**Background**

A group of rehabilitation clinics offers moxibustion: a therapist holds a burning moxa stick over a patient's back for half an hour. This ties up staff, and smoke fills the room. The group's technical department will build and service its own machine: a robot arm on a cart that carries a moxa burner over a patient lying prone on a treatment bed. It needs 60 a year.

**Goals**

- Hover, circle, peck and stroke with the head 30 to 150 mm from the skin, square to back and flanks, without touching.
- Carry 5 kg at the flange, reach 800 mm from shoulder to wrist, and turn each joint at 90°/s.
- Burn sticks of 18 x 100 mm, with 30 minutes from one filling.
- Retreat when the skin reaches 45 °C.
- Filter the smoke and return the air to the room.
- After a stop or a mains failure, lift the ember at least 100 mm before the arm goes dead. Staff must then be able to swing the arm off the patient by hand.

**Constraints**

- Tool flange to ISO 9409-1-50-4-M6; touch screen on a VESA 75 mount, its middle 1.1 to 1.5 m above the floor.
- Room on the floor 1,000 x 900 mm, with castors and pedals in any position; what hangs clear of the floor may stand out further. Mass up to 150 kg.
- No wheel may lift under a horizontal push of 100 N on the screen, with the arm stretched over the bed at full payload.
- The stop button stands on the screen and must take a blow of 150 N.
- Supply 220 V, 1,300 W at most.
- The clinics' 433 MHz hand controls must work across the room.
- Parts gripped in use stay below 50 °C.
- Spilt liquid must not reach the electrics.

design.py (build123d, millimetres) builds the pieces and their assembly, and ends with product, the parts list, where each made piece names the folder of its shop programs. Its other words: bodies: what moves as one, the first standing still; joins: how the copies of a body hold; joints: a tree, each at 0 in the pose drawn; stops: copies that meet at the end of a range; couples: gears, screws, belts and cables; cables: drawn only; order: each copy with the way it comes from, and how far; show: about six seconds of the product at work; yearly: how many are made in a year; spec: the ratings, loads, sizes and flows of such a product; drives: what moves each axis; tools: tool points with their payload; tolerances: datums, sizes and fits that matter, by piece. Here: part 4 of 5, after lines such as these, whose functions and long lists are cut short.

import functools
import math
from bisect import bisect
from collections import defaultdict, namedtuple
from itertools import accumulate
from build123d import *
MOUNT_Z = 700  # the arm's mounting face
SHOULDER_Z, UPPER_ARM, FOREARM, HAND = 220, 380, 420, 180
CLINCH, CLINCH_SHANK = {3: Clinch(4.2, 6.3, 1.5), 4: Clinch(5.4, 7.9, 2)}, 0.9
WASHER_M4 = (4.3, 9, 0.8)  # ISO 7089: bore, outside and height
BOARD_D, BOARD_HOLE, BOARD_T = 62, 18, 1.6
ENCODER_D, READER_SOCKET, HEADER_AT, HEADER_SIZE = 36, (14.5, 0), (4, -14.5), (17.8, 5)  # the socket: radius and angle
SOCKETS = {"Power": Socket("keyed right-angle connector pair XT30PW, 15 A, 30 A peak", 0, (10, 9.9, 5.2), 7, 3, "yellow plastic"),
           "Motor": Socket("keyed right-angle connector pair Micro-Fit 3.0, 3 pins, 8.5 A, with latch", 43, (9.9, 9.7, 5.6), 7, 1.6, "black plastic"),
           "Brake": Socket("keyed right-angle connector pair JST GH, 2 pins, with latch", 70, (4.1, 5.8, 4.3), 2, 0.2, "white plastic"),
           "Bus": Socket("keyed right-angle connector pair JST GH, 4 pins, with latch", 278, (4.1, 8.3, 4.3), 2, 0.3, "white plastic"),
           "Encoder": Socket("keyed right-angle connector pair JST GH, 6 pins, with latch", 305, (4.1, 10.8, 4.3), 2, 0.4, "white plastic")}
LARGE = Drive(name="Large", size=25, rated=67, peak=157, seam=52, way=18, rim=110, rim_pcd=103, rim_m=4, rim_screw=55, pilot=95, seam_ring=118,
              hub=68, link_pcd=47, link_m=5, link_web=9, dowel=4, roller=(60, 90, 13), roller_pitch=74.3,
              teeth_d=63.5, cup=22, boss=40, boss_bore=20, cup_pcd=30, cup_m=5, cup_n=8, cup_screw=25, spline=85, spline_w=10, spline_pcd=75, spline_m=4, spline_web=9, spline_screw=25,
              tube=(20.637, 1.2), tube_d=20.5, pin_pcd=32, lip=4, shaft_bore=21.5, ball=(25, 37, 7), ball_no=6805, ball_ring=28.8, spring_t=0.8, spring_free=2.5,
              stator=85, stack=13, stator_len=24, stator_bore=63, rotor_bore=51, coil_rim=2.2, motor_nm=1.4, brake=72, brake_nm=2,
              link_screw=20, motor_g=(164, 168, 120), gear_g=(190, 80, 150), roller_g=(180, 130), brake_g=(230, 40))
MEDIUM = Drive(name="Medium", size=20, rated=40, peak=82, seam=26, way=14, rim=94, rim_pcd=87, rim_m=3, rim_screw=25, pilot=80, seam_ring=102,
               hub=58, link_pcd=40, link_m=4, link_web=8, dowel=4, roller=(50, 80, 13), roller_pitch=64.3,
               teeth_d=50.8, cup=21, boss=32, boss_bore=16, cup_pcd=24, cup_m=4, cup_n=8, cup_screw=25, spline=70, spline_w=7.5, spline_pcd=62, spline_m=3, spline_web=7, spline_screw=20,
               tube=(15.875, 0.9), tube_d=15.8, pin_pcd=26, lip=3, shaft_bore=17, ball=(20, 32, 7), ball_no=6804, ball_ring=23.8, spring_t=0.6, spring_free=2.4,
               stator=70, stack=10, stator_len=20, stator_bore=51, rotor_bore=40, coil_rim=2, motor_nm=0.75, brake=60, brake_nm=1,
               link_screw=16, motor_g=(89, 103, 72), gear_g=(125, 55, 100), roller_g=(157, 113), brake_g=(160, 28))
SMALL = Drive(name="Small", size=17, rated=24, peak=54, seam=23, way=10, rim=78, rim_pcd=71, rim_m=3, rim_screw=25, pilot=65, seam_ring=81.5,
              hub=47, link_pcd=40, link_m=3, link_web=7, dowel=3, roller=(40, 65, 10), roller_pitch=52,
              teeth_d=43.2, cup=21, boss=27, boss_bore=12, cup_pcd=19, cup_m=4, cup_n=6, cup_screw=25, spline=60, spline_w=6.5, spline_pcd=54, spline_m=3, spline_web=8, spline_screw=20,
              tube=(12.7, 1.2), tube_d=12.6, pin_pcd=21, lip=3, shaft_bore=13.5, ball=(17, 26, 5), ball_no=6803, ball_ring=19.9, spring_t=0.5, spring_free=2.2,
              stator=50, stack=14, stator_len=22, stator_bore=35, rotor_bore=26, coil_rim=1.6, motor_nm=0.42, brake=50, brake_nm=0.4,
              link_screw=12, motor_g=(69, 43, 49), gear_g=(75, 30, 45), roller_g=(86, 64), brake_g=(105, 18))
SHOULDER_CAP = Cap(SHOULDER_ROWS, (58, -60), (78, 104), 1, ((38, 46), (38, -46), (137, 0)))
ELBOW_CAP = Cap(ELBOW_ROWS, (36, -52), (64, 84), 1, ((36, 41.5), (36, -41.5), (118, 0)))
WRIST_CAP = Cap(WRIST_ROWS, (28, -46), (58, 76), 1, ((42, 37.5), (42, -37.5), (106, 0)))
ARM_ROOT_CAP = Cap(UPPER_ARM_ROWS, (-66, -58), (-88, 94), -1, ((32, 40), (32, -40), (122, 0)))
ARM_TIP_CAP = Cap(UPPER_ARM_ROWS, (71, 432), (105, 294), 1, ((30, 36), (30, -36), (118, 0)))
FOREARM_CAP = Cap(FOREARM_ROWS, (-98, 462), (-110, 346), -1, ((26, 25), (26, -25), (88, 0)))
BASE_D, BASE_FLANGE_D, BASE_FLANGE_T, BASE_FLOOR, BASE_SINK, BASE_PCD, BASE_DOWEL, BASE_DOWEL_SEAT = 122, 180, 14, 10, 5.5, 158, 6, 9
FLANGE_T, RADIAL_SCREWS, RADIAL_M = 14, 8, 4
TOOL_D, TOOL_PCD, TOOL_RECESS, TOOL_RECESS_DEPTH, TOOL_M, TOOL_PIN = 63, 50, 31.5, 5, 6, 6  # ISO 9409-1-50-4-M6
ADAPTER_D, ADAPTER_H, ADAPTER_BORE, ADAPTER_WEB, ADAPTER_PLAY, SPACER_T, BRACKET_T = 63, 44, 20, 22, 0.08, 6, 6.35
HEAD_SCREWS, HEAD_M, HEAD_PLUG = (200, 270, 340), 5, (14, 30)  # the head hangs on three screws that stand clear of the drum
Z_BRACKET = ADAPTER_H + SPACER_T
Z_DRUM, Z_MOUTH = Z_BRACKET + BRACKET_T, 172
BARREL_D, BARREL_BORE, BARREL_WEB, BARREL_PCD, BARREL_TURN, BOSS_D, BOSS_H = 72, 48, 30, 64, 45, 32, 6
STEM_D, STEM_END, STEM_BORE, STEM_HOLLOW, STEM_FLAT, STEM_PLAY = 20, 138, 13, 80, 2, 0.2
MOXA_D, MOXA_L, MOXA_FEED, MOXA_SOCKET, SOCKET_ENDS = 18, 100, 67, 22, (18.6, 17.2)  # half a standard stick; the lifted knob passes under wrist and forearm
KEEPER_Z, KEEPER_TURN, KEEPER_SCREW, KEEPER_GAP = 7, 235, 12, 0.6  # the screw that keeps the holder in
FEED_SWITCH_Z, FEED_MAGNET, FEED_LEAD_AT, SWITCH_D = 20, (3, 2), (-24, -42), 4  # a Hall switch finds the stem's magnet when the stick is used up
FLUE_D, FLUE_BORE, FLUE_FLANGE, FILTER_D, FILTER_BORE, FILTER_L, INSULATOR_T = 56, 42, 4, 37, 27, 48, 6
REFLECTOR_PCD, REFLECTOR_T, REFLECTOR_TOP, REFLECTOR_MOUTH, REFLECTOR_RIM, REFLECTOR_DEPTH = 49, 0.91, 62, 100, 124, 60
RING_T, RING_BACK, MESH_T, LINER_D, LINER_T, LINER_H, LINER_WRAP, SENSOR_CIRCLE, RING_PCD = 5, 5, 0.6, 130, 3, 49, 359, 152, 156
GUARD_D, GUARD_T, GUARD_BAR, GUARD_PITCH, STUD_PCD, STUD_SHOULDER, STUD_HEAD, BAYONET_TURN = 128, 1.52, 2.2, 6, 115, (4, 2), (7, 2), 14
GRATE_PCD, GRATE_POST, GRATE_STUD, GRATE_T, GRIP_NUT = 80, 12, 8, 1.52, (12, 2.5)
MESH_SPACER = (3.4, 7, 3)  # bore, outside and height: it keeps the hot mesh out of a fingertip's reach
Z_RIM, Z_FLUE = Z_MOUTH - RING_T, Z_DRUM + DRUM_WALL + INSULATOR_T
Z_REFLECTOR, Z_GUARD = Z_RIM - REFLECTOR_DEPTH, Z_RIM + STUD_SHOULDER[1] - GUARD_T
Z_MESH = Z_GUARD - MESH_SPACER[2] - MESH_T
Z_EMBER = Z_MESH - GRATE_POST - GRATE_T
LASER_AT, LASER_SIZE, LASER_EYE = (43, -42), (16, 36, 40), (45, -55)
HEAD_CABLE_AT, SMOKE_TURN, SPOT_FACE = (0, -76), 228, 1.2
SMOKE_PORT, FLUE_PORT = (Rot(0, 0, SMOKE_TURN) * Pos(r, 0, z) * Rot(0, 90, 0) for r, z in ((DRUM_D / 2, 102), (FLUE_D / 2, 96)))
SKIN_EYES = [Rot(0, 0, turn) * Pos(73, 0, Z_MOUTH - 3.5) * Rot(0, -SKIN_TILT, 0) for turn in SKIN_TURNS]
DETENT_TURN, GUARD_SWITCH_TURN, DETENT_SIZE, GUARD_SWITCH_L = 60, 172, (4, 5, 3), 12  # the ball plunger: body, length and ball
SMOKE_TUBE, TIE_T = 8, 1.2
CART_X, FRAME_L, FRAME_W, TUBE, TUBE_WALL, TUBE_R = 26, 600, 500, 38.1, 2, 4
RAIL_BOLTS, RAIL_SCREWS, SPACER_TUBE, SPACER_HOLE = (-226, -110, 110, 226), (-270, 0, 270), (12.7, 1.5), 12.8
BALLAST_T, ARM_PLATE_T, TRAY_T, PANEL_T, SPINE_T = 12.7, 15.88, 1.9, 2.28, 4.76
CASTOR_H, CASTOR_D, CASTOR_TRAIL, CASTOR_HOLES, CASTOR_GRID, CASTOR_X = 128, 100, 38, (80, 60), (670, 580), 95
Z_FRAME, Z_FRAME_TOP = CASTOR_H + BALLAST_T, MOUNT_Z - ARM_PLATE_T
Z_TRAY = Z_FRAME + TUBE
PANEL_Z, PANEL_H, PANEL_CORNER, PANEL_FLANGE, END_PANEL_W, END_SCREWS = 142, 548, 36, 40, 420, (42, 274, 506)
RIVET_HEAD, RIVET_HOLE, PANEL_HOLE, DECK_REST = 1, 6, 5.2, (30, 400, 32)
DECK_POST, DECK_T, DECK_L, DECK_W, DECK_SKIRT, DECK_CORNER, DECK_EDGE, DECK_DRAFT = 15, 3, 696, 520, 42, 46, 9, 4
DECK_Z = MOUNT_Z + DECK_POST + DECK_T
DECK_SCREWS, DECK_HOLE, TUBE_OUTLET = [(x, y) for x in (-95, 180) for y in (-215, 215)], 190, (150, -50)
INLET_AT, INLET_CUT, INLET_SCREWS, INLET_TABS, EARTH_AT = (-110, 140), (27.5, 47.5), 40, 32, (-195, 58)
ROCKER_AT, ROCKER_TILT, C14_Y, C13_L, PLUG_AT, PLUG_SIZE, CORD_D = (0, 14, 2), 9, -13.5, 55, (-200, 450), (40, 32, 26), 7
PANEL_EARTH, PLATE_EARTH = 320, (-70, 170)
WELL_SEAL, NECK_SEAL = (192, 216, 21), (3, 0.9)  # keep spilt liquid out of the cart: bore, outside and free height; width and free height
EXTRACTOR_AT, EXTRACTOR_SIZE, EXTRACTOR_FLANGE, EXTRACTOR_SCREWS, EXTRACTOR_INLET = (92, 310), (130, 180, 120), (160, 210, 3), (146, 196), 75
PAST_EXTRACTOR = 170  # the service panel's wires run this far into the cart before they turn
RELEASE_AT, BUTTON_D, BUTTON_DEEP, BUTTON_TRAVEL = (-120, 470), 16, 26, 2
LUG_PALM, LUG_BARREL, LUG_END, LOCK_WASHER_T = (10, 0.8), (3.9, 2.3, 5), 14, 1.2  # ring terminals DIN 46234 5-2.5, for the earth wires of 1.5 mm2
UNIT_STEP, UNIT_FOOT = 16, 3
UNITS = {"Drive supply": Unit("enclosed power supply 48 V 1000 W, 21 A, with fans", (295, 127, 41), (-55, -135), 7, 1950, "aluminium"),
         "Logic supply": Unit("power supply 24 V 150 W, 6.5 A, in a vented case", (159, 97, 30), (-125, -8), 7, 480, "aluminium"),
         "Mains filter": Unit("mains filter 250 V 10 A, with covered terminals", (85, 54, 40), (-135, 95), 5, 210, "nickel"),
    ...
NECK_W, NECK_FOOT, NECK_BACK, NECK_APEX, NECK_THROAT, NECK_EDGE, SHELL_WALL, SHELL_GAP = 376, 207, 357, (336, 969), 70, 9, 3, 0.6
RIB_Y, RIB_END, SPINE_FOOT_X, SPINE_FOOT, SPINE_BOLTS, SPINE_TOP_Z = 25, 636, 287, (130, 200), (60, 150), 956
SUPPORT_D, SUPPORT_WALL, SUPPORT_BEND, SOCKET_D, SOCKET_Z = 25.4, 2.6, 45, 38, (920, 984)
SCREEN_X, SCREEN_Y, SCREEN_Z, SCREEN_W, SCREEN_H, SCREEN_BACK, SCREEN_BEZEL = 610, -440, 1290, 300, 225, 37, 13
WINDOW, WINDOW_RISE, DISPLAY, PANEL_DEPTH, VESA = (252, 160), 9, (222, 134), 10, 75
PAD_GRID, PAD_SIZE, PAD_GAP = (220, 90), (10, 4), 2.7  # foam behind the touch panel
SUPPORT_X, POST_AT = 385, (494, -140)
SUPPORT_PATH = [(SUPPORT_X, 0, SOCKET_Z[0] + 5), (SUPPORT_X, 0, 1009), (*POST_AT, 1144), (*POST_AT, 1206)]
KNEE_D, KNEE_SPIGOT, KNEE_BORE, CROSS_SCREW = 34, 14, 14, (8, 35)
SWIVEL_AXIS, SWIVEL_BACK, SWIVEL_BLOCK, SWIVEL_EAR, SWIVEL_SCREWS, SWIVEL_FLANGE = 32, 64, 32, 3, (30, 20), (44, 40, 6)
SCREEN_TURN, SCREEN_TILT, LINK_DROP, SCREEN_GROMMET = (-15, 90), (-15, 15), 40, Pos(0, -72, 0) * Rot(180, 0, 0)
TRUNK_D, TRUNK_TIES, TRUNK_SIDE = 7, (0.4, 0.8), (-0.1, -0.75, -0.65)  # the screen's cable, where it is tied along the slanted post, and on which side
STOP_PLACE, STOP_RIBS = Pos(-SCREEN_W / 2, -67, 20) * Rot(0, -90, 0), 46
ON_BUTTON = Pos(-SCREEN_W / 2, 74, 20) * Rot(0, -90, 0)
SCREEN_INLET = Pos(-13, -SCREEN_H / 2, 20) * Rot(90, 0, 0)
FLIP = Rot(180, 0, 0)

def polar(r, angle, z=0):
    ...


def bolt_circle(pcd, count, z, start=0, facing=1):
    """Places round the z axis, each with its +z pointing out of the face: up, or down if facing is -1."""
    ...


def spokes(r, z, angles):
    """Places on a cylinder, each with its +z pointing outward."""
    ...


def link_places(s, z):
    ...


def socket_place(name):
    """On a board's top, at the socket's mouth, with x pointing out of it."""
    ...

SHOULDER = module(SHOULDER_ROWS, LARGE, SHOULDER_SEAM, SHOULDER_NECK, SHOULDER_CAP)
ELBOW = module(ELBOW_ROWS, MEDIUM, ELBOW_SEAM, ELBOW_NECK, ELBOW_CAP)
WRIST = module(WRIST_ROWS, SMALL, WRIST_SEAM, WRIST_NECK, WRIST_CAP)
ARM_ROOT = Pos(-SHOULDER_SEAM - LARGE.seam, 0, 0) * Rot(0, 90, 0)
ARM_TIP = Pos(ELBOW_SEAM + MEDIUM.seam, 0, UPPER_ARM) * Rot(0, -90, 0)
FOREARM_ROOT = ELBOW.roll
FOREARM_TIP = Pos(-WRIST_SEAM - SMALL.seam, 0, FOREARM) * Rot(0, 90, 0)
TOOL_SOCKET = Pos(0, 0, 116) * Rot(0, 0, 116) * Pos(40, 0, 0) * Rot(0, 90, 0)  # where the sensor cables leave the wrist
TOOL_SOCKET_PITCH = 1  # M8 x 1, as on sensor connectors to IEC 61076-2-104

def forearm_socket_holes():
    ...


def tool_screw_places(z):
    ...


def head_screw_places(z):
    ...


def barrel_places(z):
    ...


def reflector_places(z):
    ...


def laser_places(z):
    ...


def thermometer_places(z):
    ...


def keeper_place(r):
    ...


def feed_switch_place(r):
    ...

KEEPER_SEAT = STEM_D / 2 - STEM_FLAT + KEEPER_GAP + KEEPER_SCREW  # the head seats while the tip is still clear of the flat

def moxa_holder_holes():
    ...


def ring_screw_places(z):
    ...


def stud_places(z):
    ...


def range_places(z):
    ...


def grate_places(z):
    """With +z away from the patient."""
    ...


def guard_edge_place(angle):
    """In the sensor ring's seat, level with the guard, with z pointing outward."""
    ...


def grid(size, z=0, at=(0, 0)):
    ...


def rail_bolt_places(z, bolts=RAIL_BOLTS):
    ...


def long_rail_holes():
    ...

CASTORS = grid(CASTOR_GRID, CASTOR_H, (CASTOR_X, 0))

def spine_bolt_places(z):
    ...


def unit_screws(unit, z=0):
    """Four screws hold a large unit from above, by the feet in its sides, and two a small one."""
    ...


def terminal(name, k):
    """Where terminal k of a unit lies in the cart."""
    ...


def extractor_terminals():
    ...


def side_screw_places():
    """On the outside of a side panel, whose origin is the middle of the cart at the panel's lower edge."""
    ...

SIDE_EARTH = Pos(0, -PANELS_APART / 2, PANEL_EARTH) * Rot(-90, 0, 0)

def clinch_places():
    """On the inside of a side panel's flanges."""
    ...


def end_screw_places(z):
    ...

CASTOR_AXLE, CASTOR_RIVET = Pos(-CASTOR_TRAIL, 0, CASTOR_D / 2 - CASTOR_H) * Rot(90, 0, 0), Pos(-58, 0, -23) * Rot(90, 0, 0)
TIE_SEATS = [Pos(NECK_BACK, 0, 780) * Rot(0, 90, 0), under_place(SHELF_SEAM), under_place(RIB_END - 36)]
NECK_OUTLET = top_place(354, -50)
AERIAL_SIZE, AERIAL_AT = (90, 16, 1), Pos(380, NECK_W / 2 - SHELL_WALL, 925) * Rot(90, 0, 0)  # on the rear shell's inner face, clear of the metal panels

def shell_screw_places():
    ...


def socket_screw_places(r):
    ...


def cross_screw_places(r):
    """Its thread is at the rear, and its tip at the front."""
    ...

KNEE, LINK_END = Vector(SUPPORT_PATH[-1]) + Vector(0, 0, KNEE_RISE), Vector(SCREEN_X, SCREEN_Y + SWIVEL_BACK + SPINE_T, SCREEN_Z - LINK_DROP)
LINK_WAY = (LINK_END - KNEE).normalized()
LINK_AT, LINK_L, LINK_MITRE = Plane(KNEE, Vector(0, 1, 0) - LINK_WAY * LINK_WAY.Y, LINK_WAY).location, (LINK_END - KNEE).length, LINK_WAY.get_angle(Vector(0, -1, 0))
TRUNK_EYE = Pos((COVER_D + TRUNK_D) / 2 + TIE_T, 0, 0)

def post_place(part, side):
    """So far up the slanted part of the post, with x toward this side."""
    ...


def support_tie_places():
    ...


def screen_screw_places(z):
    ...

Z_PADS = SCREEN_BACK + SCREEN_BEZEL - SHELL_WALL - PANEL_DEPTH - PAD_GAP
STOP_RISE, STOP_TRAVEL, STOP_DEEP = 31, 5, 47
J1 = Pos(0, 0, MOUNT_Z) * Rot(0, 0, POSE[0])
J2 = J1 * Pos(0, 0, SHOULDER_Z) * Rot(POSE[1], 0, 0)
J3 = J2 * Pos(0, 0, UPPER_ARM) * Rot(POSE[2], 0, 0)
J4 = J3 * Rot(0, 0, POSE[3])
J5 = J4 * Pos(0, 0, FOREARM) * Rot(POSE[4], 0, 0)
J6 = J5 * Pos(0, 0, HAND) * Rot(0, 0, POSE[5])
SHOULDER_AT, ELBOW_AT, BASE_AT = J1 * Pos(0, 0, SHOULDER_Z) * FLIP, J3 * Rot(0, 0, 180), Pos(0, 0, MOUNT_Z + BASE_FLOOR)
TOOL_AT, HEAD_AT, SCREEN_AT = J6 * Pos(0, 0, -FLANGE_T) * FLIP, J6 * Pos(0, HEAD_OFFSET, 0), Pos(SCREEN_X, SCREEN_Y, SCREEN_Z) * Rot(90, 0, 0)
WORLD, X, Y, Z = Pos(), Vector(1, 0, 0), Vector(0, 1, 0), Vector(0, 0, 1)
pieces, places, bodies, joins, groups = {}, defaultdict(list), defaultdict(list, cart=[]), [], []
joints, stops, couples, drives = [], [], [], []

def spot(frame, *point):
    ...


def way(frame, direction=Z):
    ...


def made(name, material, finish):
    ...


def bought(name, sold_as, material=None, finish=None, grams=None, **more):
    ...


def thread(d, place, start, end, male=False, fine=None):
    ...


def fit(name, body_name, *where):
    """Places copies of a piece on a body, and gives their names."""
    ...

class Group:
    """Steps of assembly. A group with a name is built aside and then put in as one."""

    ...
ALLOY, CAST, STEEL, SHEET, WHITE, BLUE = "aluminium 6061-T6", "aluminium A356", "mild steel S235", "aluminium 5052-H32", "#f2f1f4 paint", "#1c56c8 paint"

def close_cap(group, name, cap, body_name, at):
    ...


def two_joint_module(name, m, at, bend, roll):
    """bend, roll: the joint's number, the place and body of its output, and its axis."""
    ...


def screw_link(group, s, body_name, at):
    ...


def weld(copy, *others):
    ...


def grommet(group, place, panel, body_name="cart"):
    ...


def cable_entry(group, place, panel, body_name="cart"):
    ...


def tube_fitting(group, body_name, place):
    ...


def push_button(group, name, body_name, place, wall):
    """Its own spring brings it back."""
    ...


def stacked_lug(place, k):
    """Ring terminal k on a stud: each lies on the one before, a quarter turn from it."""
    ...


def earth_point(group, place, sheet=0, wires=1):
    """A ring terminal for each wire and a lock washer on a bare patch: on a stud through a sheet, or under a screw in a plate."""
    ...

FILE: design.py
def assemble_cart(line):
    line.put(fit(made("Ballast plate", STEEL, "dark grey paint"), "cart", Pos(0, 0, CASTOR_H)))
    castor = "braked swivel castor, polyurethane wheel 100 x 32, 150 kg"
    for k, at in enumerate(CASTORS, 1):
        fork, wheel, pedal, swung = f"castor {k}", f"wheel {k}", f"pedal {k}", at * Rot(0, 0, -math.copysign(90, at.position.Y))
        line.put(fit(bought("Castor plate", castor, "zinc steel", "zinc steel", 295), "cart", at) + fit(bought("Castor fork", castor, "zinc steel", "zinc steel", 362), fork, swung)
                 + fit(bought("Castor pedal", castor, "zinc steel", "black lacquer", 62), pedal, swung) + fit(bought("Castor wheel", castor, "rubber", "grey", 198), wheel, swung), -Z, 20)
        line.screw(8, 12, "cart", at, [p * FLIP for p in grid(CASTOR_HOLES, -3)])
        joints.append({"name": fork, "type": "hinge", "on": "cart", "moves": fork, "at": at.position, "axis": Z})
        joints.append({"name": wheel, "type": "hinge", "on": fork, "moves": wheel, "at": (swung * CASTOR_AXLE).position, "axis": way(swung, Y)})
        joints.append({"name": pedal, "type": "hinge", "on": fork, "moves": pedal, "at": (swung * CASTOR_RIVET).position, "axis": way(swung, -Y), "range": [0, 15], "holds_by": [f"Castor pedal-{k}", f"Castor fork-{k}"]})

    frame, uprights = Group("Frame"), []
    rail, cross, upright = (made(name, STEEL, "dark grey paint") for name in ("Long rail", "Cross rail", "Upright"))
    for z in (Z_FRAME + TUBE / 2, Z_FRAME_TOP - TUBE / 2):
        front = frame.put(fit(rail, "cart", Pos(CART_X, (TUBE - FRAME_W) / 2, z)))
        frame.put(ends := fit(cross, "cart", *[Pos(CART_X + side * (FRAME_L - TUBE) / 2, 0, z) * Rot(0, 0, 90) for side in (-1, 1)]))
        back = frame.put(fit(rail, "cart", Pos(CART_X, (FRAME_W - TUBE) / 2, z) * Rot(0, 0, 180)))
        if not uprights:
            frame.put(uprights := fit(upright, "cart", *[p * Rot(0, 90, 0) for p in grid((FRAME_L - TUBE, FRAME_W - TUBE), (Z_FRAME + Z_FRAME_TOP) / 2, (CART_X, 0))]))
        weld(front, *ends, *uprights[::2])
        weld(back, *ends, *uprights[1::2])
        for k, spacer in enumerate(frame.each(made("Rail spacer", STEEL, "dark grey paint"), "cart", WORLD, rail_bolt_places(z), 2 * TUBE)):
            weld(spacer, back if k % 2 else front)
    line.join_in(frame)
    nut = bought("Rivet nut M4", "blind rivet nut M4, flat head, sheet 0.5-3, steel", "zinc steel", "zinc steel", 1.4, threads=[thread(4, WORLD, -5.5, -10)])
    plug = bought("Frame plug", f"ribbed plug for square tube {TUBE} x {TUBE_WALL}", "HDPE", "black plastic", 6)
    for k, at in enumerate(places[rail], 1):
        joins.extend([copy, f"{rail}-{k}", "crimp"] for copy in line.each(nut, "cart", at, long_rail_holes()[1].places, 12))  # set with a riveting tool
        joins.extend([copy, f"{rail}-{k}", "press"] for copy in line.each(plug, "cart", at, spokes(FRAME_L / 2, 0, (0, 180)), 14))
    rest = bought("Deck rest", "self-adhesive cellular rubber strip {} x {} x {}".format(*DECK_REST), "rubber", "black rubber", 60)
    joins.append([line.put(fit(rest, "cart", Pos(CART_X - (FRAME_L - TUBE) / 2, 0, Z_FRAME_TOP))), f"{cross}-3", "glue"])

    tray, floor = Group("Electrics"), Pos(0, 0, Z_TRAY + TRAY_T)
    sheet = tray.put(fit(made("Tray", "galvanised steel DX51D", "zinc steel"), "cart", Pos(0, 0, Z_TRAY)))
    tray.clinch_nuts(4, "cart", Pos(0, 0, Z_TRAY), [Pos(*u.at) * p * FLIP for u in UNITS.values() for p in unit_screws(u)], sheet)
    for name, u in UNITS.items():
        tray.put(fit(bought(name, u.sold_as, "brass" if u.finish == "brass" else "aluminium", u.finish, u.grams), "cart", floor * Pos(*u.at)))
        tray.screw(4, 8, "cart", floor * Pos(*u.at), unit_screws(u, UNIT_FOOT), "ISO7380")
    earth_point(tray, TRAY_LUG, TRAY_T, wires=2)
    line.join_in(tray, [10 * Z, (FRAME_W + 20) * Y])
    for side in (-1, 1):
        line.screw(8, 50, "cart", floor, rail_bolt_places(0)[side > 0::2], then=60 * side * Y)

    mount = Group("Mount")
    plate = mount.put(fit(made("Arm plate", STEEL, "dark grey paint"), "cart", Pos(0, 0, Z_FRAME_TOP)))
    earth_point(mount, PLATE_LUG)
    line.join_in(mount)
    for side in (-1, 1):
        line.screw(8, 50, "cart", WORLD, [p * FLIP for p in rail_bolt_places(Z_FRAME_TOP - TUBE, RAIL_BOLTS[1:])[side > 0::2]], then=60 * side * Y)
    round_pin, relieved_pin = bolt_circle(BASE_PCD, 2, MOUNT_Z - BASE_DOWEL_SEAT)
    line.dowels(BASE_DOWEL, 16, "cart", WORLD, [round_pin], plate)
    joins.append([*line.each(bought("Diamond pin", f"diamond dowel pin {BASE_DOWEL} m6 x 16, hardened and ground", "steel", "steel", 3), "cart", WORLD, [relieved_pin], 18), plate, "press"])
    line.standoffs(4, DECK_POST, "cart", WORLD, [Pos(*at, MOUNT_Z) for at in DECK_SCREWS])

    for side, name, at, lug in zip((-1, 1), ("Front panel", "Rear panel"), SIDE_PANELS, PANEL_LUGS):
        panel = Group(name)
        sheet = panel.put(fit(made("Side panel", SHEET, WHITE), "cart", at))
        panel.clinch_nuts(4, "cart", at, clinch_places(), sheet)
        earth_point(panel, lug, PANEL_T)
        line.join_in(panel, side * Y)
        line.screw(4, 16, "cart", at, side_screw_places(), "ISO7380")
    inlet = Group("Inlet")
    inlet.put(fit(made("Inlet panel", SHEET, WHITE), "cart", END_PANELS[0]))
    module = "IEC appliance inlet with switch and fuse, C14, 10 A, screwed"
    inlet.put(fit(bought("Mains inlet", module, "pa6", "black plastic", 28), "cart", INLET_PLACE)
              + fit(bought("Mains rocker", module, "pc", "red plastic", 1.5), "rocker", INLET_PLACE * Pos(ROCKER_AT) * Rot(0, -ROCKER_TILT, 0)), -X, 40)
    joints.append({"name": "mains switch", "type": "hinge", "on": "cart", "moves": "rocker", "at": spot(INLET_PLACE, *ROCKER_AT), "axis": way(INLET_PLACE, Y), "range": [0, 2 * ROCKER_TILT],
                   "holds_by": ["Mains rocker-1", "Mains inlet-1"]})
    inlet.screw(3, 10, "cart", INLET_PLACE, [Pos(side * INLET_SCREWS / 2, 0, 3) for side in (-1, 1)], "ISO10642")
    inlet.each(bought("Nut M3", "ISO4032 M3"), "cart", INLET_PLACE, [Pos(side * INLET_SCREWS / 2, 0, -PANEL_T) * FLIP for side in (-1, 1)], 8)
    earth_point(inlet, PANEL_LUGS[2], PANEL_T)
    line.join_in(inlet, -X)
    service = Group("Service")
    sheet = service.put(fit(made("Service panel", SHEET, WHITE), "cart", END_PANELS[1]))
    service.clinch_nuts(4, "cart", EXTRACTOR_PLACE, [p * FLIP for p in grid(EXTRACTOR_SCREWS, -PANEL_T)], sheet)
    extractor = bought("Smoke extractor", "panel-mounted smoke extractor 24 V 30 W, 15 l/min at 2 kPa, with particle and carbon filters behind a door", "aluminium", "grey paint", 1900,
                       threads=[thread(8, EXTRACTOR_PLACE.inverse() * EXTRACTOR_PORT, 0, -8)])
    service.put(fit(extractor, "cart", EXTRACTOR_PLACE), X)
    service.screw(4, 8, "cart", EXTRACTOR_PLACE, grid(EXTRACTOR_SCREWS, EXTRACTOR_FLANGE[2]), "ISO7380")
    tube_fitting(service, "cart", EXTRACTOR_PORT)
    push_button(service, "release button", "cart", RELEASE_PLACE, PANEL_T)
    earth_point(service, PANEL_LUGS[3], PANEL_T)
    line.join_in(service, X)
    for at in END_PANELS:
        line.screw(4, 8, "cart", at, end_screw_places(PANEL_T), "ISO7380")
    well = bought("Well seal", "self-adhesive closed-cell foam ring {} x {} x {}".format(*WELL_SEAL), "foam", "black rubber", 20)
    joins.append([line.put(fit(well, "cart", Pos(0, 0, MOUNT_Z))), plate, "glue"])
    deck = line.put(fit(made("Deck", "ABS", "white plastic"), "cart", Pos(0, 0, DECK_Z)))
    dam = bought("Neck seal", "self-adhesive closed-cell foam tape {} x {}".format(*NECK_SEAL), "foam", "white plastic", 0.5)
    joins.append([line.put(fit(dam, "cart", Pos(0, 0, DECK_Z))), deck, "glue"])
    line.screw(4, 8, "cart", WORLD, [Pos(*at, DECK_Z) for at in DECK_SCREWS], "ISO7380")
    connector = line.put(fit(bought("Cord connector", "IEC C13 connector, 10 A, moulded on the cord", "pvc", "black plastic", 30), "cart", INLET_PLACE), -X, 40)
    joins.append([connector, "Mains inlet-1", "press"])  # its contacts grip the pins
    line.put(fit(bought("Mains plug", "three-pin mains plug GB 2099, 250 V 10 A, with cord 3 x 1 mm2", "pvc", "black plastic", 40), "cart", Pos(*PLUG_AT)))
    bush = bought("Tube bush", f"split strain relief bush for an {SMOKE_TUBE} mm tube, 12 mm hole, 3 mm panel", "pa6", "black plastic", 0.5, flexible=True)
    joins.append([*line.each(bush, "cart", WORLD, [Pos(*TUBE_OUTLET, DECK_Z)], 10), "Deck-1", "snap"])


def assemble_console(line):
    spine, paint = Group("Spine"), "dark grey paint"
    foot = spine.put(fit(made("Spine foot", STEEL, paint), "cart", Pos(0, 0, MOUNT_Z)))
    spine.put(ribs := fit(made("Spine rib", STEEL, paint), "cart", *[Pos(0, y, 0) * Rot(90, 0, 0) for y in (-RIB_Y, RIB_Y + SPINE_T)]))
    ties = spine.each(made("Spine tie", STEEL, paint), "cart", WORLD, [seat * Pos(0, 0, -SHELL_WALL - SPINE_T) for seat in TIE_SEATS], 20)
    top = spine.put(fit(made("Spine top", STEEL, paint), "cart", Pos(SUPPORT_X, 0, SPINE_TOP_Z - SPINE_T)))
    weld(spine.put(fit(made("Support socket", STEEL, paint), "cart", Pos(SUPPORT_X, 0))), top)
    for rib in ribs:
        weld(rib, foot, top, *ties)
    line.join_in(spine)
    line.screw(8, 20, "cart", WORLD, spine_bolt_places(MOUNT_Z + SPINE_T))
    front, rear, shelf, tape = Group("Front neck"), Group("Rear neck"), Group("Shelf set"), "self-adhesive closed-cell foam tape {} x {}".format(*NECK_SEAL)
    front_shell = front.put(fit(made("Front neck shell", "PETG", WHITE), "cart", WORLD))
    for part in ("Front", "Rear", "Top"):
        joins.append([front.put(fit(bought(f"{part} seam seal", tape, "foam", "white plastic", 0.1), "cart", WORLD), Y), front_shell, "glue"])
    line.join_in(front, -Y, NECK_W)
    rear_shell = rear.put(fit(made("Rear neck shell", "PETG", WHITE), "cart", WORLD))
    aerial = bought("Aerial", "self-adhesive strip aerial 433 MHz, {} x {} x {}, with 1.5 m of coaxial lead".format(*AERIAL_SIZE), "FR4", "black plastic", 3)
    joins.append([rear.put(fit(aerial, "cart", AERIAL_AT), -Y), rear_shell, "glue"])
    line.join_in(rear, Y, NECK_W)
    board = shelf.put(fit(made("Shelf", "PA12", WHITE), "cart", WORLD))
    joins.append([shelf.put(fit(bought("Shelf seal", tape, "foam", "white plastic", 0.3), "cart", WORLD), -X, 40), board, "glue"])
    line.join_in(shelf, -way(TIE_SEATS[1], X), 200)
    washer = bought("Washer M4", "plain washer M4, ISO 7089, {} x {} x {}".format(*WASHER_M4), "zinc steel", "zinc steel", 0.3)
    line.each(washer, "cart", WORLD, shell_screw_places(), 12)
    line.screw(4, 8, "cart", WORLD, [p * Pos(0, 0, WASHER_M4[2]) for p in shell_screw_places()], "ISO7380")
    cable_entry(line, NECK_OUTLET, "Front neck shell-1")
    line.put(fit(made("Support boot", "PA12", WHITE), "cart", WORLD))

    support = Group("Support")
    tube = support.put(fit(made("Screen support", STEEL, WHITE), "cart", WORLD))
    knee = support.put(fit(made("Support knee", STEEL, WHITE), "cart", Pos(KNEE)))
    link = support.put(fit(made("Screen link", STEEL, WHITE), "cart", LINK_AT), LINK_WAY)
    weld(knee, tube, link)
    weld(support.put(fit(made("Screen plate", STEEL, WHITE), "cart", SCREEN_AT * Pos(0, 0, -SWIVEL_BACK - SPINE_T)), -Y), link)
    line.join_in(support, Z, 80)
    line.screw(6, 10, "cart", Pos(SUPPORT_X, 0), socket_screw_places(SUPPORT_D / 2 + 10), "ISO4026")
    line.screw(*CROSS_SCREW, "cart", Pos(SUPPORT_X, 0), cross_screw_places(SOCKET_D / 2 - 0.5)[:1], "ISO4026", travel=60)
    cover_at = post_place(0.5, -Y)
    cover = line.put(fit(made("Support cover", "PA12", WHITE), "cart", cover_at), way(cover_at, X), 40)
    joins.append([cover, tube, "snap"])
    gimbal = f"friction swivel and tilt head for VESA {VESA}, 12 N m"
    line.put(fit(bought("Swivel flange", gimbal, "aluminium", WHITE, 40, threads=[thread(4, p, 0, SWIVEL_FLANGE[2]) for p in grid(SWIVEL_SCREWS, -SWIVEL_BACK)]), "cart", SCREEN_AT)
             + fit(bought("Swivel block", gimbal, "aluminium", "black anodised", 70), "swivel", SCREEN_AT) + fit(bought("Swivel plate", gimbal, "aluminium", WHITE, 85), "screen", SCREEN_AT), -Y, 20)
    line.screw(4, 10, "cart", SCREEN_AT, [p * FLIP for p in grid(SWIVEL_SCREWS, -SWIVEL_BACK - SPINE_T)], "ISO7380")
    for name, fixed, moving, axis, reach, pair in (("screen turn", "cart", "swivel", Z, SCREEN_TURN, "flange"), ("screen tilt", "swivel", "screen", X, SCREEN_TILT, "plate")):
        joints.append({"name": name, "type": "hinge", "on": fixed, "moves": moving, "at": spot(SCREEN_AT, 0, 0, -SWIVEL_AXIS), "axis": axis, "range": reach, "holds_by": ["Swivel block-1", f"Swivel {pair}-1"]})

    screen, stop_at, panel = Group("Screen"), SCREEN_AT * STOP_PLACE, "touch panel 10.1 inch, 24 V 12 W, with black glass border"
    back = screen.put(fit(made("Screen back", "PA12", WHITE), "screen", SCREEN_AT))
    screen.inserts(4, "screen", SCREEN_AT, [p * FLIP for p in grid((VESA, VESA))], back)
    grommet(screen, SCREEN_AT * SCREEN_GROMMET, back, "screen")
    cable_entry(screen, SCREEN_AT * SCREEN_INLET, back, "screen")
    pad = bought("Panel pad", "self-adhesive foam pad {} x {}".format(*PAD_SIZE), "foam", "black rubber", 0.1)
    joins.extend([copy, back, "glue"] for copy in screen.each(pad, "screen", SCREEN_AT, grid(PAD_GRID, Z_PADS, (0, WINDOW_RISE)), 20))
    stop = "mushroom stop button, 22 mm panel hole, latching, 2 NC 24 V 3 A"
    screen.put(fit(bought("Stop body", stop, "pa6", "yellow plastic", 14, threads=[thread(22, WORLD, -13, -0.5, True)]), "screen", stop_at) + fit(bought("Stop head", stop, "pa6", "red plastic", 9), "stop head", stop_at), -X, 20)
    screen.put(fit(bought("Stop nut", stop, "pa6", "grey plastic", 4, threads=[thread(22, WORLD, -SHELL_WALL - 6, -SHELL_WALL)]), "screen", stop_at), [16 * X, -60 * Y])
    joins.append([screen.put(fit(bought("Stop contacts", stop, "pa6", "grey plastic", 28), "screen", stop_at), [5 * X, -60 * Y]), "Stop body-1", "press"])  # held by its own latch
    joints.append({"name": "stop button", "type": "slide", "on": "screen", "moves": "stop head", "at": spot(stop_at, 0, 0, STOP_RISE), "axis": X, "range": [0, STOP_TRAVEL], "holds_by": ["Stop head-1", "Stop body-1"]})
    push_button(screen, "on button", "screen", SCREEN_AT * ON_BUTTON, SHELL_WALL)
    screen.put(fit(bought("Touch panel", panel, "glass", "black lacquer", 950), "screen", SCREEN_AT) + fit(bought("Display", panel, "glass", "#a9bdd6 plastic", 150), "screen", SCREEN_AT), -Y)
    joins.append(["Display-1", "Touch panel-1", "glue"])  # bonded by its maker
    screen.put(fit(made("Screen bezel", "PA12", WHITE), "screen", SCREEN_AT), -Y)
    screen.screw(3.5, 13, "screen", SCREEN_AT, screen_screw_places(SCREEN_BACK - 4), "TAPPING")
    line.join_in(screen, -Y)
    line.screw(4, 10, "screen", SCREEN_AT, [p * FLIP for p in grid((VESA, VESA), -SWIVEL_EAR)], "ISO7380")
    straps = fit(bought("Support tie", "cable tie 3.6 x 150 with eye, nylon", "pa6", "white plastic", 0.6, flexible=True), "cart", *support_tie_places())
    line.steps.append({"put": straps, "in_place": "tied"})
    joins.extend([strap, cover, "tie"] for strap in straps)

def assemble_arm(line):
    root, tip, socket, crank = J2 * ARM_ROOT, J2 * ARM_TIP, J4 * FOREARM_ROOT, J4 * FOREARM_TIP
    shoulder = two_joint_module("Shoulder", SHOULDER, SHOULDER_AT, (2, root, "upper arm", (J2, X)), (1, BASE_AT, "cart", (J1, Z)))
    shoulder.put(fit(made("Base", CAST, WHITE), "cart", BASE_AT), -Z)
    shoulder.screw(LARGE.link_m, 16, "cart", BASE_AT, link_places(LARGE, BASE_SINK - BASE_FLOOR))
    line.join_in(shoulder)
    for place in bolt_circle(BASE_PCD, 4, MOUNT_Z + BASE_FLANGE_T, 45):
        line.screw(8, 25, "cart", WORLD, [place], then=Vector(0, place.position.Y, 0))
    line.put(fit(made("Upper arm", CAST, WHITE), "upper arm", J2), -way(root), 60)
    screw_link(line, LARGE, "upper arm", root)

    elbow = two_joint_module("Elbow", ELBOW, ELBOW_AT, (3, tip, "upper arm", (J3, X)), (4, socket, "forearm", (J4, Z)))
    elbow.put(fit(made("Forearm flange", ALLOY, "aluminium"), "forearm", socket), -way(socket))
    screw_link(elbow, MEDIUM, "forearm", socket)
    line.join_in(elbow, way(tip), 40)
    screw_link(line, MEDIUM, "upper arm", tip)
    line.put(fit(made("Forearm", CAST, WHITE), "forearm", J4), -way(socket), 60)
    line.screw(RADIAL_M, 12, "forearm", J4, forearm_socket_holes()[0].places, "ISO10642")

    wrist = two_joint_module("Wrist", WRIST, J5, (5, crank, "forearm", (J5, X)), (6, TOOL_AT, "head", (J6, Z)))
    wrist.each(bought("Tool socket", "M8 sensor socket, 8 pins, with moulded plug", "brass", "black plastic", 6, threads=[thread(8, WORLD, 0, -4, True, TOOL_SOCKET_PITCH)]), "wrist", J5, [TOOL_SOCKET], 8)
    wrist.put(fit(made("Tool flange", ALLOY, "aluminium"), "head", TOOL_AT), -way(TOOL_AT))
    screw_link(wrist, SMALL, "head", TOOL_AT)
    line.join_in(wrist, way(crank), 40)
    screw_link(line, SMALL, "forearm", crank)

    # With all six caps off, the harness is threaded through the joints, its contacts are clicked into their plugs, and these are plugged in.
    for cap in (("Shoulder cap", SHOULDER_CAP, "shoulder", SHOULDER_AT), ("Elbow cap", ELBOW_CAP, "elbow", ELBOW_AT), ("Wrist cap", WRIST_CAP, "wrist", J5),
                ("Arm root cap", ARM_ROOT_CAP, "upper arm", J2), ("Arm tip cap", ARM_TIP_CAP, "upper arm", J2), ("Forearm cap", FOREARM_CAP, "forearm", J4)):
        close_cap(line, *cap)
    clip = f"ratchet clip for an {SMOKE_TUBE} mm tube"
    for name, holder, body_name, at, link in (("Arm tie", clip, "upper arm", J2, "Upper arm-1"), ("Forearm tie", clip, "forearm", J4, "Forearm-1"), ("Wrist tie", "eye", "wrist", J5, "Wrist housing-1")):
        strap = fit(bought(name, f"cable tie 3.6 x 300 with {holder}, nylon", "pa6", "black plastic", 1.5, flexible=True), body_name, at)
        line.steps.append({"put": strap, "in_place": "tied"})
        joins.append([*strap, link, "tie"])


def assemble_head(line):
    """The head is built and tried on the bench, and hung on the adapter as one unit."""
    down, out = way(J6), way(HEAD_AT * keeper_place(0))
    adapter, head, core, chimney, sensors, bowl, plunger, guard = (Group(name) for name in ("Adapter", "Head", "Core", "Chimney", "Sensors", "Bowl", "Plunger", "Guard"))

    def piece(name, material, finish, at=HEAD_AT):
        return fit(made(name, material, finish), "head", at)

    def unit(name, *data, at=HEAD_AT, **more):
        return fit(bought(name, *data, **more), "head", at)

    adapter.dowels(TOOL_PIN, 12, "head", J6, bolt_circle(TOOL_PCD, 1, 7, 270, -1), adapter.put(piece("Head adapter", ALLOY, "aluminium", J6)))
    line.join_in(adapter, down)
    line.screw(TOOL_M, 30, "head", J6, tool_screw_places(ADAPTER_WEB), travel=ADAPTER_H)

    bracket = head.put(piece("Head bracket", ALLOY, "aluminium", HEAD_AT * Pos(0, 0, Z_BRACKET)), down)
    spacer = head.put(piece("Thermal spacer", "phenolic laminate", "#6b4226 plastic", J6), -down)
    coupling = head.put(unit("Head coupling", "keyed in-line connector pair, 4 pins, push-pull, {} x {}".format(*HEAD_PLUG), "pa6", "black plastic", 8, at=J6 * Pos(0, 0, Z_BRACKET + 2 - HEAD_PLUG[1])), -down)
    bush = head.put(fit("Lead bush", "head", HEAD_AT * Pos(*FEED_LEAD_AT, Z_DRUM)), -down, 10)
    joins.extend([[spacer, bracket, "glue"], [coupling, spacer, "glue"], [bush, bracket, "glue"]])
    head.put(unit("Laser sensor", "laser distance sensor 24 V, CAN, 30 to 300 mm", "abs", "#1f8ea3 plastic", 45), -down)
    head.screw(3, 45, "head", HEAD_AT, laser_places(Z_BRACKET - LASER_SIZE[2]))
    head.put(unit("Thermometer", "infrared thermometer 24 V, CAN, 20:1, 0 to 100 C", "steel", "stainless steel", 18, threads=[thread(3, p, 0, -6.2) for p in thermometer_places(Z_DRUM)]), down)
    head.screw(3, 12, "head", HEAD_AT, thermometer_places(Z_BRACKET), "ISO7380")
    grommet(head, HEAD_AT * SMOKE_PORT, head.put(piece("Drum", "PA12", WHITE), down), "head")
    joins.append([core.put(piece("Flue insulator", "phenolic laminate", "#6b4226 plastic")), core.put(piece("Stem sleeve", "stainless steel 304", "stainless steel"), down), "glue"])  # silicate cement
    head.join_in(core, down)
    barrel = head.put(piece("Burner barrel", ALLOY, "#8d8a86 aluminium"), -down)
    chimney.put(flue := piece("Flue", ALLOY, "aluminium"))
    tube_fitting(chimney, "head", FLUE_FITTING)
    head.join_in(chimney, down)
    head.screw(3, 25, "head", HEAD_AT, barrel_places(Z_FLUE + FLUE_FLANGE))

    carrier, detent_at, switch_at = sensors.put(piece("Sensor ring", "PA12", "white plastic")), HEAD_AT * guard_edge_place(DETENT_TURN), HEAD_AT * guard_edge_place(GUARD_SWITCH_TURN)
    bonded = [sensors.put(piece("Liner", "felt", "grey felt", HEAD_AT * Pos(0, 0, Z_RIM - RING_BACK - LINER_H)), -down),
              sensors.put(unit("Sensor module", "sensor interface 24 V 2 W, CAN, with seven keyed 5 V inputs", "abs", "black plastic", 9, at=HEAD_AT * Pos(*HEAD_CABLE_AT, Z_RIM)), -down),
              *sensors.each(bought("Skin sensor", "infrared thermopile array 5 V, 32 x 24 pixels, field 75 x 110 degrees, TO-39", "steel", "nickel", 1), "head", HEAD_AT, SKIN_EYES, 20),
              sensors.put(unit("Guard switch", f"two-wire inductive proximity switch 5 V, {SWITCH_D} x {GUARD_SWITCH_L}, range 1", "steel", "stainless steel", 1, at=switch_at), way(switch_at), 25),
              *[sensors.put(unit("Range sensor", "time-of-flight range sensor 5 V, 20 to 400 mm", "abs", "black plastic", 2, at=HEAD_AT * p), -down) for p in range_places(Z_RIM)]]
    joins.extend([copy, carrier, "glue"] for copy in bonded)
    joins.append([sensors.put(unit("Guard detent", "smooth-bodied ball plunger 4 x 5, stainless, 6 N", "steel", "stainless steel", 0.4, at=detent_at), -way(detent_at), 10), carrier, "glue"])
    hard_nut = bought("Clinch nut M3", "self-clinching nut M3, hardened stainless, for stainless sheet from 0.8 mm", "stainless steel 420", "stainless steel", 0.3, threads=[thread(3, WORLD, -CLINCH_SHANK, CLINCH[3].height)])
    bowl.clinch_nuts(3, "head", HEAD_AT, [p * FLIP for p in stud_places(Z_RIM - REFLECTOR_T)], bowl.put(piece("Reflector", "stainless steel 430", "chrome")), hard_nut)
    head.join_in(sensors, down)
    head.screw(3.5, 13, "head", HEAD_AT, ring_screw_places(Z_MOUTH - 2), "TAPPING")
    head.join_in(bowl, down)
    head.screw(3, 6, "head", HEAD_AT, reflector_places(Z_REFLECTOR + REFLECTOR_T))
    joins.append([head.put(unit("Tar filter", f"glass fibre filter sleeve {FILTER_BORE} x {FILTER_D + 0.4} x {FILTER_L}", "felt", "grey felt", 8), down), *flue, "press"])

    holder_at = HEAD_AT * Rot(0, 0, KEEPER_TURN)
    holder = plunger.put(fit(made("Moxa holder", "stainless steel 304", "chrome"), "moxa holder", holder_at))
    magnet, = plunger.each(bought("Magnet", "samarium cobalt disc magnet {} x {}, 350 C".format(*FEED_MAGNET), "steel", "grey steel", 0.1), "moxa holder", holder_at, [moxa_holder_holes()[0].places[0] * Pos(0, 0, -FEED_MAGNET[1])], 10)
    head.join_in(plunger, -down, STEM_END + 2 * BOSS_H)
    keeper, = head.screw(4, KEEPER_SCREW, "head", HEAD_AT, [keeper_place(KEEPER_SEAT)], travel=BARREL_D / 2)
    feed_switch = head.put(unit("Feed switch", f"two-wire Hall switch 5 V, {SWITCH_D} x 25", "steel", "stainless steel", 2, at=HEAD_AT * feed_switch_place(BARREL_D / 2 - 25)), out, 30)
    joins.extend([[magnet, holder, "glue"], [feed_switch, barrel, "glue"]])  # silicate cement
    head.put(fit(bought("Moxa stick", f"moxa stick {MOXA_D} x {MOXA_L}", "card", "#b9a27a paper", 7, prop=True), "moxa holder", HEAD_AT), down, MOXA_L)  # wedged in by hand
    joints.append({"name": "moxa feed", "type": "slide", "on": "head", "moves": "moxa holder", "at": HEAD_AT.position, "axis": -down, "range": [0, MOXA_FEED], "holds_by": "load"})
    stops.extend({"joint": "moxa feed", "at": end, "between": [holder, other]} for end, other in ((0, barrel), (MOXA_FEED, keeper)))

    guard.put(piece("Scald guard", "stainless steel 304", "stainless steel", HEAD_AT * Pos(0, 0, Z_GUARD)))
    spacer_sleeve = bought("Mesh spacer", "spacer sleeve {} x {} x {}, stainless".format(*MESH_SPACER), "stainless steel", "stainless steel", 0.7)
    guard.each(spacer_sleeve, "head", HEAD_AT, grate_places(Z_GUARD), 20)
    guard.put(unit("Ash mesh", "stainless wire mesh disc 98", "stainless steel", "stainless steel", 9, at=HEAD_AT * Pos(0, 0, Z_MESH)), -down)
    guard.standoffs(3, GRATE_POST, "head", HEAD_AT, grate_places(Z_MESH), stud=GRATE_STUD)
    nut = bought("Grip nut", "flat knurled nut M3, {} x {}, stainless".format(*GRIP_NUT), "stainless steel", "stainless steel", 2, threads=[thread(3, WORLD, 0, GRIP_NUT[1])])
    guard.each(nut, "head", HEAD_AT, [p * FLIP for p in grate_places(Z_GUARD + GUARD_T)], 8)
    guard.put(piece("Ember grate", "stainless steel 304", "stainless steel", HEAD_AT * Pos(0, 0, Z_EMBER)), -down)
    guard.screw(3, 6, "head", HEAD_AT, grate_places(Z_EMBER))
    head.join_in(guard, down, 40)
    stud = bought("Guard stud", "low-head shoulder screw M3, shoulder {} x {}, stainless".format(*STUD_SHOULDER), "stainless steel", "stainless steel", 1, threads=[thread(3, WORLD, 0, -4, True)])
    head.each(stud, "head", HEAD_AT, stud_places(Z_RIM), 8)
    line.join_in(head, down, 40)
    line.screw(HEAD_M, 25, "head", J6, head_screw_places(Z_DRUM))


SIDE_PANELS = [Pos(CART_X, 0, PANEL_Z) * Rot(0, 0, turn) for turn in (0, 180)]
END_PANELS = [Plane((CART_X + side * (FRAME_L / 2 + PANEL_CORNER + PANEL_T), 0, PANEL_Z), side * Y, side * X).location for side in (-1, 1)]
INLET_PLACE, FLUE_FITTING = END_PANELS[0] * Pos(*INLET_AT, PANEL_T), HEAD_AT * FLUE_PORT * Pos(0, 0, -SPOT_FACE)
TRAY_LUG, PLATE_LUG = Pos(*EARTH_AT, Z_TRAY + TRAY_T) * Rot(0, 0, 90), Pos(*PLATE_EARTH, Z_FRAME_TOP) * Rot(0, 180, 0)
PANEL_LUGS = [*(at * SIDE_EARTH * Rot(0, 0, 90) for at in SIDE_PANELS), *(at * Pos(0, PANEL_EARTH) * FLIP * Rot(0, 0, 90) for at in END_PANELS)]
EXTRACTOR_PLACE, RELEASE_PLACE = (END_PANELS[1] * Pos(*at, PANEL_T) for at in (EXTRACTOR_AT, RELEASE_AT))
EXTRACTOR_PORT = EXTRACTOR_PLACE * Pos(0, EXTRACTOR_SIZE[1] / 2, -EXTRACTOR_INLET) * Rot(-90, 0, 0)
main_line = Group()
for stage in (assemble_cart, assemble_arm, assemble_console, assemble_head):
    stage(main_line)


# ======== Cables ========
def cable(d, finish, path, radius=None):
    """Straight runs through (body, point) pairs, joined by arcs of 3.4 diameters' radius, or as near to the given radius as there is room."""
    points = [point for _, point in path]
    runs = [q - p for p, q in zip(points, points[1:])]
    turns = [math.radians(a.get_angle(b)) for a, b in zip(runs, runs[1:])]
    wanted = [0, *((radius or 3.4 * d) * math.tan(turn / 2) for turn in turns), 0]
    shares = [min(1, run.length / (p + q + 1e-9)) for run, p, q in zip(runs, wanted, wanted[1:])]
    through = [[path[0][0], points[0], runs[0].normalized()]]
    for k, turn in enumerate(turns, 1):
        a, b, t, body_name = runs[k - 1].normalized(), runs[k].normalized(), wanted[k] * min(shares[k - 1:k + 1]), path[k][0]
        marks = [(points[k] - a * t, a), (points[k] + (b - a).normalized() * t * math.tan(turn / 4), (a + b).normalized()), (points[k] + b * t, b)] if turn > 0.02 else [(points[k], a)]
        for point, direction in marks:
            if min((point - through[-1][1]).length, (point - points[-1]).length) > 0.8:
                through.append([body_name, point, direction])
    return {"d": d, "finish": finish, "through": [*through, [path[-1][0], points[-1], runs[-1].normalized()]]}


def on(body_name, frame, *points):
    return [(body_name, spot(frame, *point)) for point in points]


def plug_end(m, board, name, out=0, across=0):
    """In a module: where a lead leaves its plug on board 0 or 1, or a point further out."""
    socket = SOCKETS[name]
    return tuple(spot(m.bend * Pos(0, 0, m.drive.z_boards[board]) * socket_place(name), socket.plug + out, across, socket.size[2] / 2))


def chain_end(m, board, y):
    """From a board's plug to where the lead lies beyond the board's tip: the cores at y, or the bus cable between them."""
    x = plug_end(m, board, "Power")[0]
    if y:
        return [plug_end(m, board, "Power", out, -0.8 * y) for out in (0, 9)]
    return [plug_end(m, board, "Bus"), plug_end(m, board, "Bus", 1.5), (x - 7, 33.5, 13), (x - 5, 24, 30), (x, 14, 42)]


def bend_way(m, y):
    """In a module: from the lower board, back over the upper one, and through both into the bore of the bending joint."""
    over = m.bend.position.X + m.drive.z_boards[1] + BOARD_T + 8.5
    return *chain_end(m, 0, y), (over, y, 44), (over, y, 0), (m.bend.position.X + m.drive.z_reader, y, 0)


def roll_way(m, y):
    """In a module: from the upper board, past the bending drive, into the bore of the roll joint."""
    s, start = m.drive, chain_end(m, 1, y)
    reader = m.roll.position.Z - s.z_reader - BOARD_T
    return *start, (start[0][0] - 20, y + 3 * (y > 0) - 3 * (y < 0), 51), (m.bend.position.X + s.z_brake, y, s.pilot / 2 + 9), (0, y, reader - 12), (0, y, reader + 8)


def arm_harness(d, finish, y, source):
    """One core from the cart to the shoulder, and on to elbow and wrist. The cores lie side by side and twist in the bores."""
    up = [*[("cart", point) for point in (source, source + 110 * Z)], *on("cart", WORLD, (0, y, 560), (0, y, MOUNT_Z + BASE_FLOOR)), *on("shoulder", SHOULDER_AT, *roll_way(SHOULDER, -y)[::-1])]
    upper = [*on("shoulder", SHOULDER_AT, *bend_way(SHOULDER, -y)),
             *on("upper arm", J2, (-54, y, 0), (-78, y, 0), (-74, y + 16, 62), (-51, y, 110), (-1, y, 189), (36, y, 228), (64, y, 270), (76, y, 312), (84, y, UPPER_ARM), (60, y, UPPER_ARM)),
             *on("elbow", ELBOW_AT, *bend_way(ELBOW, -y)[::-1])]
    fore = [*on("elbow", ELBOW_AT, *roll_way(ELBOW, -y)),
            *on("forearm", J4, (0, y, 182), (0, y, 215), (-16, y, 256), (-65, y, 314), (-84, y, 350), (-86, y, 385), (-91, y, FOREARM), (-72, y, FOREARM)), *on("wrist", J5, *bend_way(WRIST, y)[::-1])]
    return [cable(d, finish, path) for path in (up, upper, fore)]


def drive_leads(m, body_name, at):
    """Motor, brake and encoder of the bending joint plug into the lower board, those of the roll joint into the upper one."""
    s, leads = m.drive, []
    coil, socket = s.z_plate - 1, s.z_reader + BOARD_T + 2
    brake, reader = polar(s.brake / 2 - 3, 55, s.z_rings), polar(READER_SOCKET[0] + 2.5, READER_SOCKET[1], socket)
    phases = [(1.5, f"{colour} rubber", "Motor", 3 * k, [(s.lead_r, 1.6 * k, z) for z in (coil, s.z_rings + 4.5)]) for k, colour in ((-1, "orange"), (0, "white"), (1, "violet"))]
    for d, finish, name, across, start in (*phases, (1.6, "red rubber", "Brake", 0, [brake, (*brake[:2], s.z_rings + 4.5)]), (2, "grey rubber", "Encoder", 0, [reader, polar(30, READER_SOCKET[1], socket)])):
        lower, upper = ([plug_end(m, board, name, out, across) for out in (4, 0)] for board in (0, 1))
        (x, y, z), side = lower[0], math.copysign(1, lower[0][1])
        leads.append(cable(d, finish, on(body_name, at * m.bend, *start) + on(body_name, at, (x - 11, y, z), *lower)))
        round_ = [(x - 16, side * 18 + across, 46), (x + 2, side * 24 + across, 37)]
        leads.append(cable(d, finish, on(body_name, at * m.roll, *start) + on(body_name, at, *round_, *upper)))
    return leads


def cart_wire(d, finish, start, end, rise):
    """From terminal to terminal, over the units on the tray."""
    top = Z_TRAY + rise
    return cable(d, finish, [("cart", p) for p in (start, Vector(start.X, start.Y, top), Vector(end.X, end.Y, top), end)], 8 * d)


def lug_end(lug):
    """Where the insulation ends, at the mouth of a ring terminal's barrel, and clear of it."""
    return [spot(lug, LUG_END + x, 0, LUG_BARREL[0] / 2) for x in (0, 16)]


def cart_wiring():
    links = [("Mains filter", 3, "Drive supply", 0, "brown"), ("Mains filter", 4, "Drive supply", 1, "blue"), ("Mains filter", 3, "Logic supply", 0, "brown"), ("Mains filter", 4, "Logic supply", 1, "blue"),
             ("Drive supply", 5, "Backup unit", 0, "red"), ("Drive supply", 3, "Backup unit", 1, "black"), ("Backup unit", 2, "Circuit breaker", 0, "red"), ("Backup unit", 3, "Braking clamp", 0, "black"),
             ("Circuit breaker", 1, "Safety contactor", 0, "red"), ("Safety contactor", 1, "Braking clamp", 1, "red"),
             ("Logic supply", 6, "Backup unit", 4, "red"), ("Logic supply", 3, "Backup unit", 5, "black"), ("Backup unit", 6, "Safety contactor", 2, "red"), ("Backup unit", 7, "Safety contactor", 3, "black"),
             ("Backup unit", 6, "Motion controller", 0, "red"), ("Backup unit", 7, "Motion controller", 1, "black"), ("Backup unit", 8, "Motion controller", 8, "grey"), ("Motion controller", 9, "Safety contactor", 8, "grey"),
             ("Logic supply", 5, "Interface computer", 0, "red"), ("Logic supply", 4, "Interface computer", 1, "black"), ("Motion controller", 7, "Interface computer", 2, "grey"),
             ("Motion controller", 3, "Remote receiver", 0, "grey"), ("Motion controller", 4, "Remote receiver", 1, "black"),
             *[("Earth bar", k, name, 2, "green") for k, name in enumerate(("Mains filter", "Drive supply", "Logic supply"), 1)]]
    wires = [cart_wire(2.8, f"{colour} rubber", terminal(a, i), terminal(b, k), 125 + 3.2 * n) for n, (a, i, b, k, colour) in enumerate(links)]
    on_panel = [(EXTRACTOR_PLACE, end, terminal("Motion controller", k), colour) for end, k, colour in zip(extractor_terminals(), (5, 6), ("red", "black"))]
    on_panel += [(RELEASE_PLACE, (x, 0, -BUTTON_DEEP), terminal(name, 9), "orange") for x, name in ((-3, "Safety contactor"), (3, "Backup unit"))]
    for place, (x, y, z), end, colour in on_panel:
        inner = spot(place, x, y, -PAST_EXTRACTOR)
        down = [Vector(inner.X, end.Y, end.Z + 110), end + 110 * Z] if end.X > inner.X else [end + 150 * Z]  # a terminal under the extractor is reached from the side
        wires.append(cable(2, f"{colour} rubber", [("cart", p) for p in (spot(place, x, y, z), inner, *down, end)], 20))
    for colour, tab, ends in (("brown", (-4, 17.5), [terminal("Mains filter", 0)]), ("blue", (4, 17.5), [terminal("Mains filter", 1)]), ("green", (0, C14_Y + 2), lug_end(TRAY_LUG)[::-1])):
        start = spot(INLET_PLACE, *tab, -INLET_TABS)
        wires.append(cable(2.8, f"{colour} rubber", [("cart", p) for p in (start, start + 34 * X, Vector(ends[0].X, ends[0].Y, start.Z), *ends)]))
    for side, colour in ((-1, "brown"), (1, "blue")):  # from the inlet and its fuse to the switch
        wires.append(cable(2.8, f"{colour} rubber", on("cart", INLET_PLACE, *[(side * x, y, -INLET_TABS - out) for x, y, out in ((7, C14_Y - 2, 0), (7, C14_Y - 2, 16), (4, 10.5, 16), (4, 10.5, 0))])))
    for k, lug in zip((0, 4, 5, 6, 7, 8), (stacked_lug(TRAY_LUG, 1), *PANEL_LUGS, PLATE_LUG)):
        end, top = terminal("Earth bar", k), Z_TRAY + (225 + 4 * k if k else 60)
        away = spot(lug, LUG_END + 30, 0, PAST_EXTRACTOR if lug is PANEL_LUGS[3] else 45) if k else lug_end(lug)[1] + 50 * Z
        wires.append(cable(2.8, "green rubber", [("cart", p) for p in (*lug_end(lug), away, Vector(end.X, end.Y, top), end)]))
    return wires


def mains_cord():
    x, y = PLUG_AT[0] - PLUG_SIZE[0] / 2, PLUG_AT[1]
    laid = [(-415, 130, CORD_D / 2), (-400, y, CORD_D / 2), (x - 110, y, CORD_D / 2), (x - 40, y, PLUG_SIZE[2] / 2), (x, y, PLUG_SIZE[2] / 2)]
    return cable(CORD_D, "black rubber", on("cart", INLET_PLACE, (0, C14_Y, C13_L), (0, C14_Y, C13_L + 45)) + on("cart", WORLD, *laid), 40)


def console_cables():
    """One sheath carries the screen's supply, video and touch, and the on button's pair. The stop button's four cores run inside the support, straight to the contactor."""
    def down_the_neck(y):
        return (300, y, 760), (250, y, 711), (214, y, 711), (200, y, 700), (195, y, 560)

    y, fork = NECK_OUTLET.position.Y, terminal("Interface computer", 4)
    trunk = [("cart", fork), ("cart", fork + 150 * Z), *on("cart", WORLD, *down_the_neck(y)[::-1], (352, y, 900)), *on("cart", NECK_OUTLET, (0, 0, -16), (0, 0, 36)),
             *[("cart", spot(tie * TRUNK_EYE, 0, 0, z)) for tie, z in zip(support_tie_places(), (-45, 36))], *on("cart", WORLD, (563, -400, 1158)),
             *on("screen", SCREEN_AT * SCREEN_INLET, (0, 0, 36), (0, 0, -30)), *on("screen", SCREEN_AT, (-16, -21, 32))]
    runs = [cable(TRUNK_D, "black rubber", trunk)]
    # The aerial's lead runs down the neck and along the rear panel to the receiver's side.
    runs.append(cable(2.8, "black rubber", on("cart", AERIAL_AT, (-35, 0, 1), (-35, 0, 30)) + on("cart", WORLD, *down_the_neck(-y), (-166, 225, 560), (-166, 225, 193), (-166, 190, 193))))
    runs += [cable(1.5, "grey rubber", on("screen", SCREEN_AT * ON_BUTTON, (x, 0, -BUTTON_DEEP), (x, 0, -60)) + on("screen", SCREEN_AT, (-50, 10 + x, 20 + x), (-32 + x, -14, 27))) for x in (-3, 3)]
    for k, (x, side) in enumerate((x, side) for x in (-5, 5) for side in (-1, 1)):
        aside, end = 1.1 * (k - 1.5), terminal("Safety contactor", 4 + k)
        shift = Vector(aside, aside, 0)
        loop = [("screen", spot(SCREEN_AT * SCREEN_GROMMET, aside, 0, z)) for z in (-16, 14)] + on("cart", SCREEN_AT, (aside, -110, -SWIVEL_AXIS), (aside, -LINK_DROP - 4, 14 - SWIVEL_BACK))
        upper = [LINK_END, KNEE + 6 * LINK_WAY, KNEE - 6 * Z, *SUPPORT_PATH[2:0:-1]]
        past_screw = [(SUPPORT_X - 6.5, 1.4 * aside, z) for z in (SOCKET_Z[1], SOCKET_Z[0] - 8)]
        runs.append(cable(1.5, "yellow rubber", [*on("screen", SCREEN_AT * STOP_PLACE, (x, side * 14, 1 - STOP_DEEP), (x, side * 14, -75)), *loop, *[("cart", Vector(p) + shift) for p in upper],
                                                 *on("cart", WORLD, *past_screw), *[("cart", Vector(p) + shift) for p in ((330, 0, 860), *down_the_neck(0))], ("cart", end + 150 * Z), ("cart", end)], 14))
    return runs
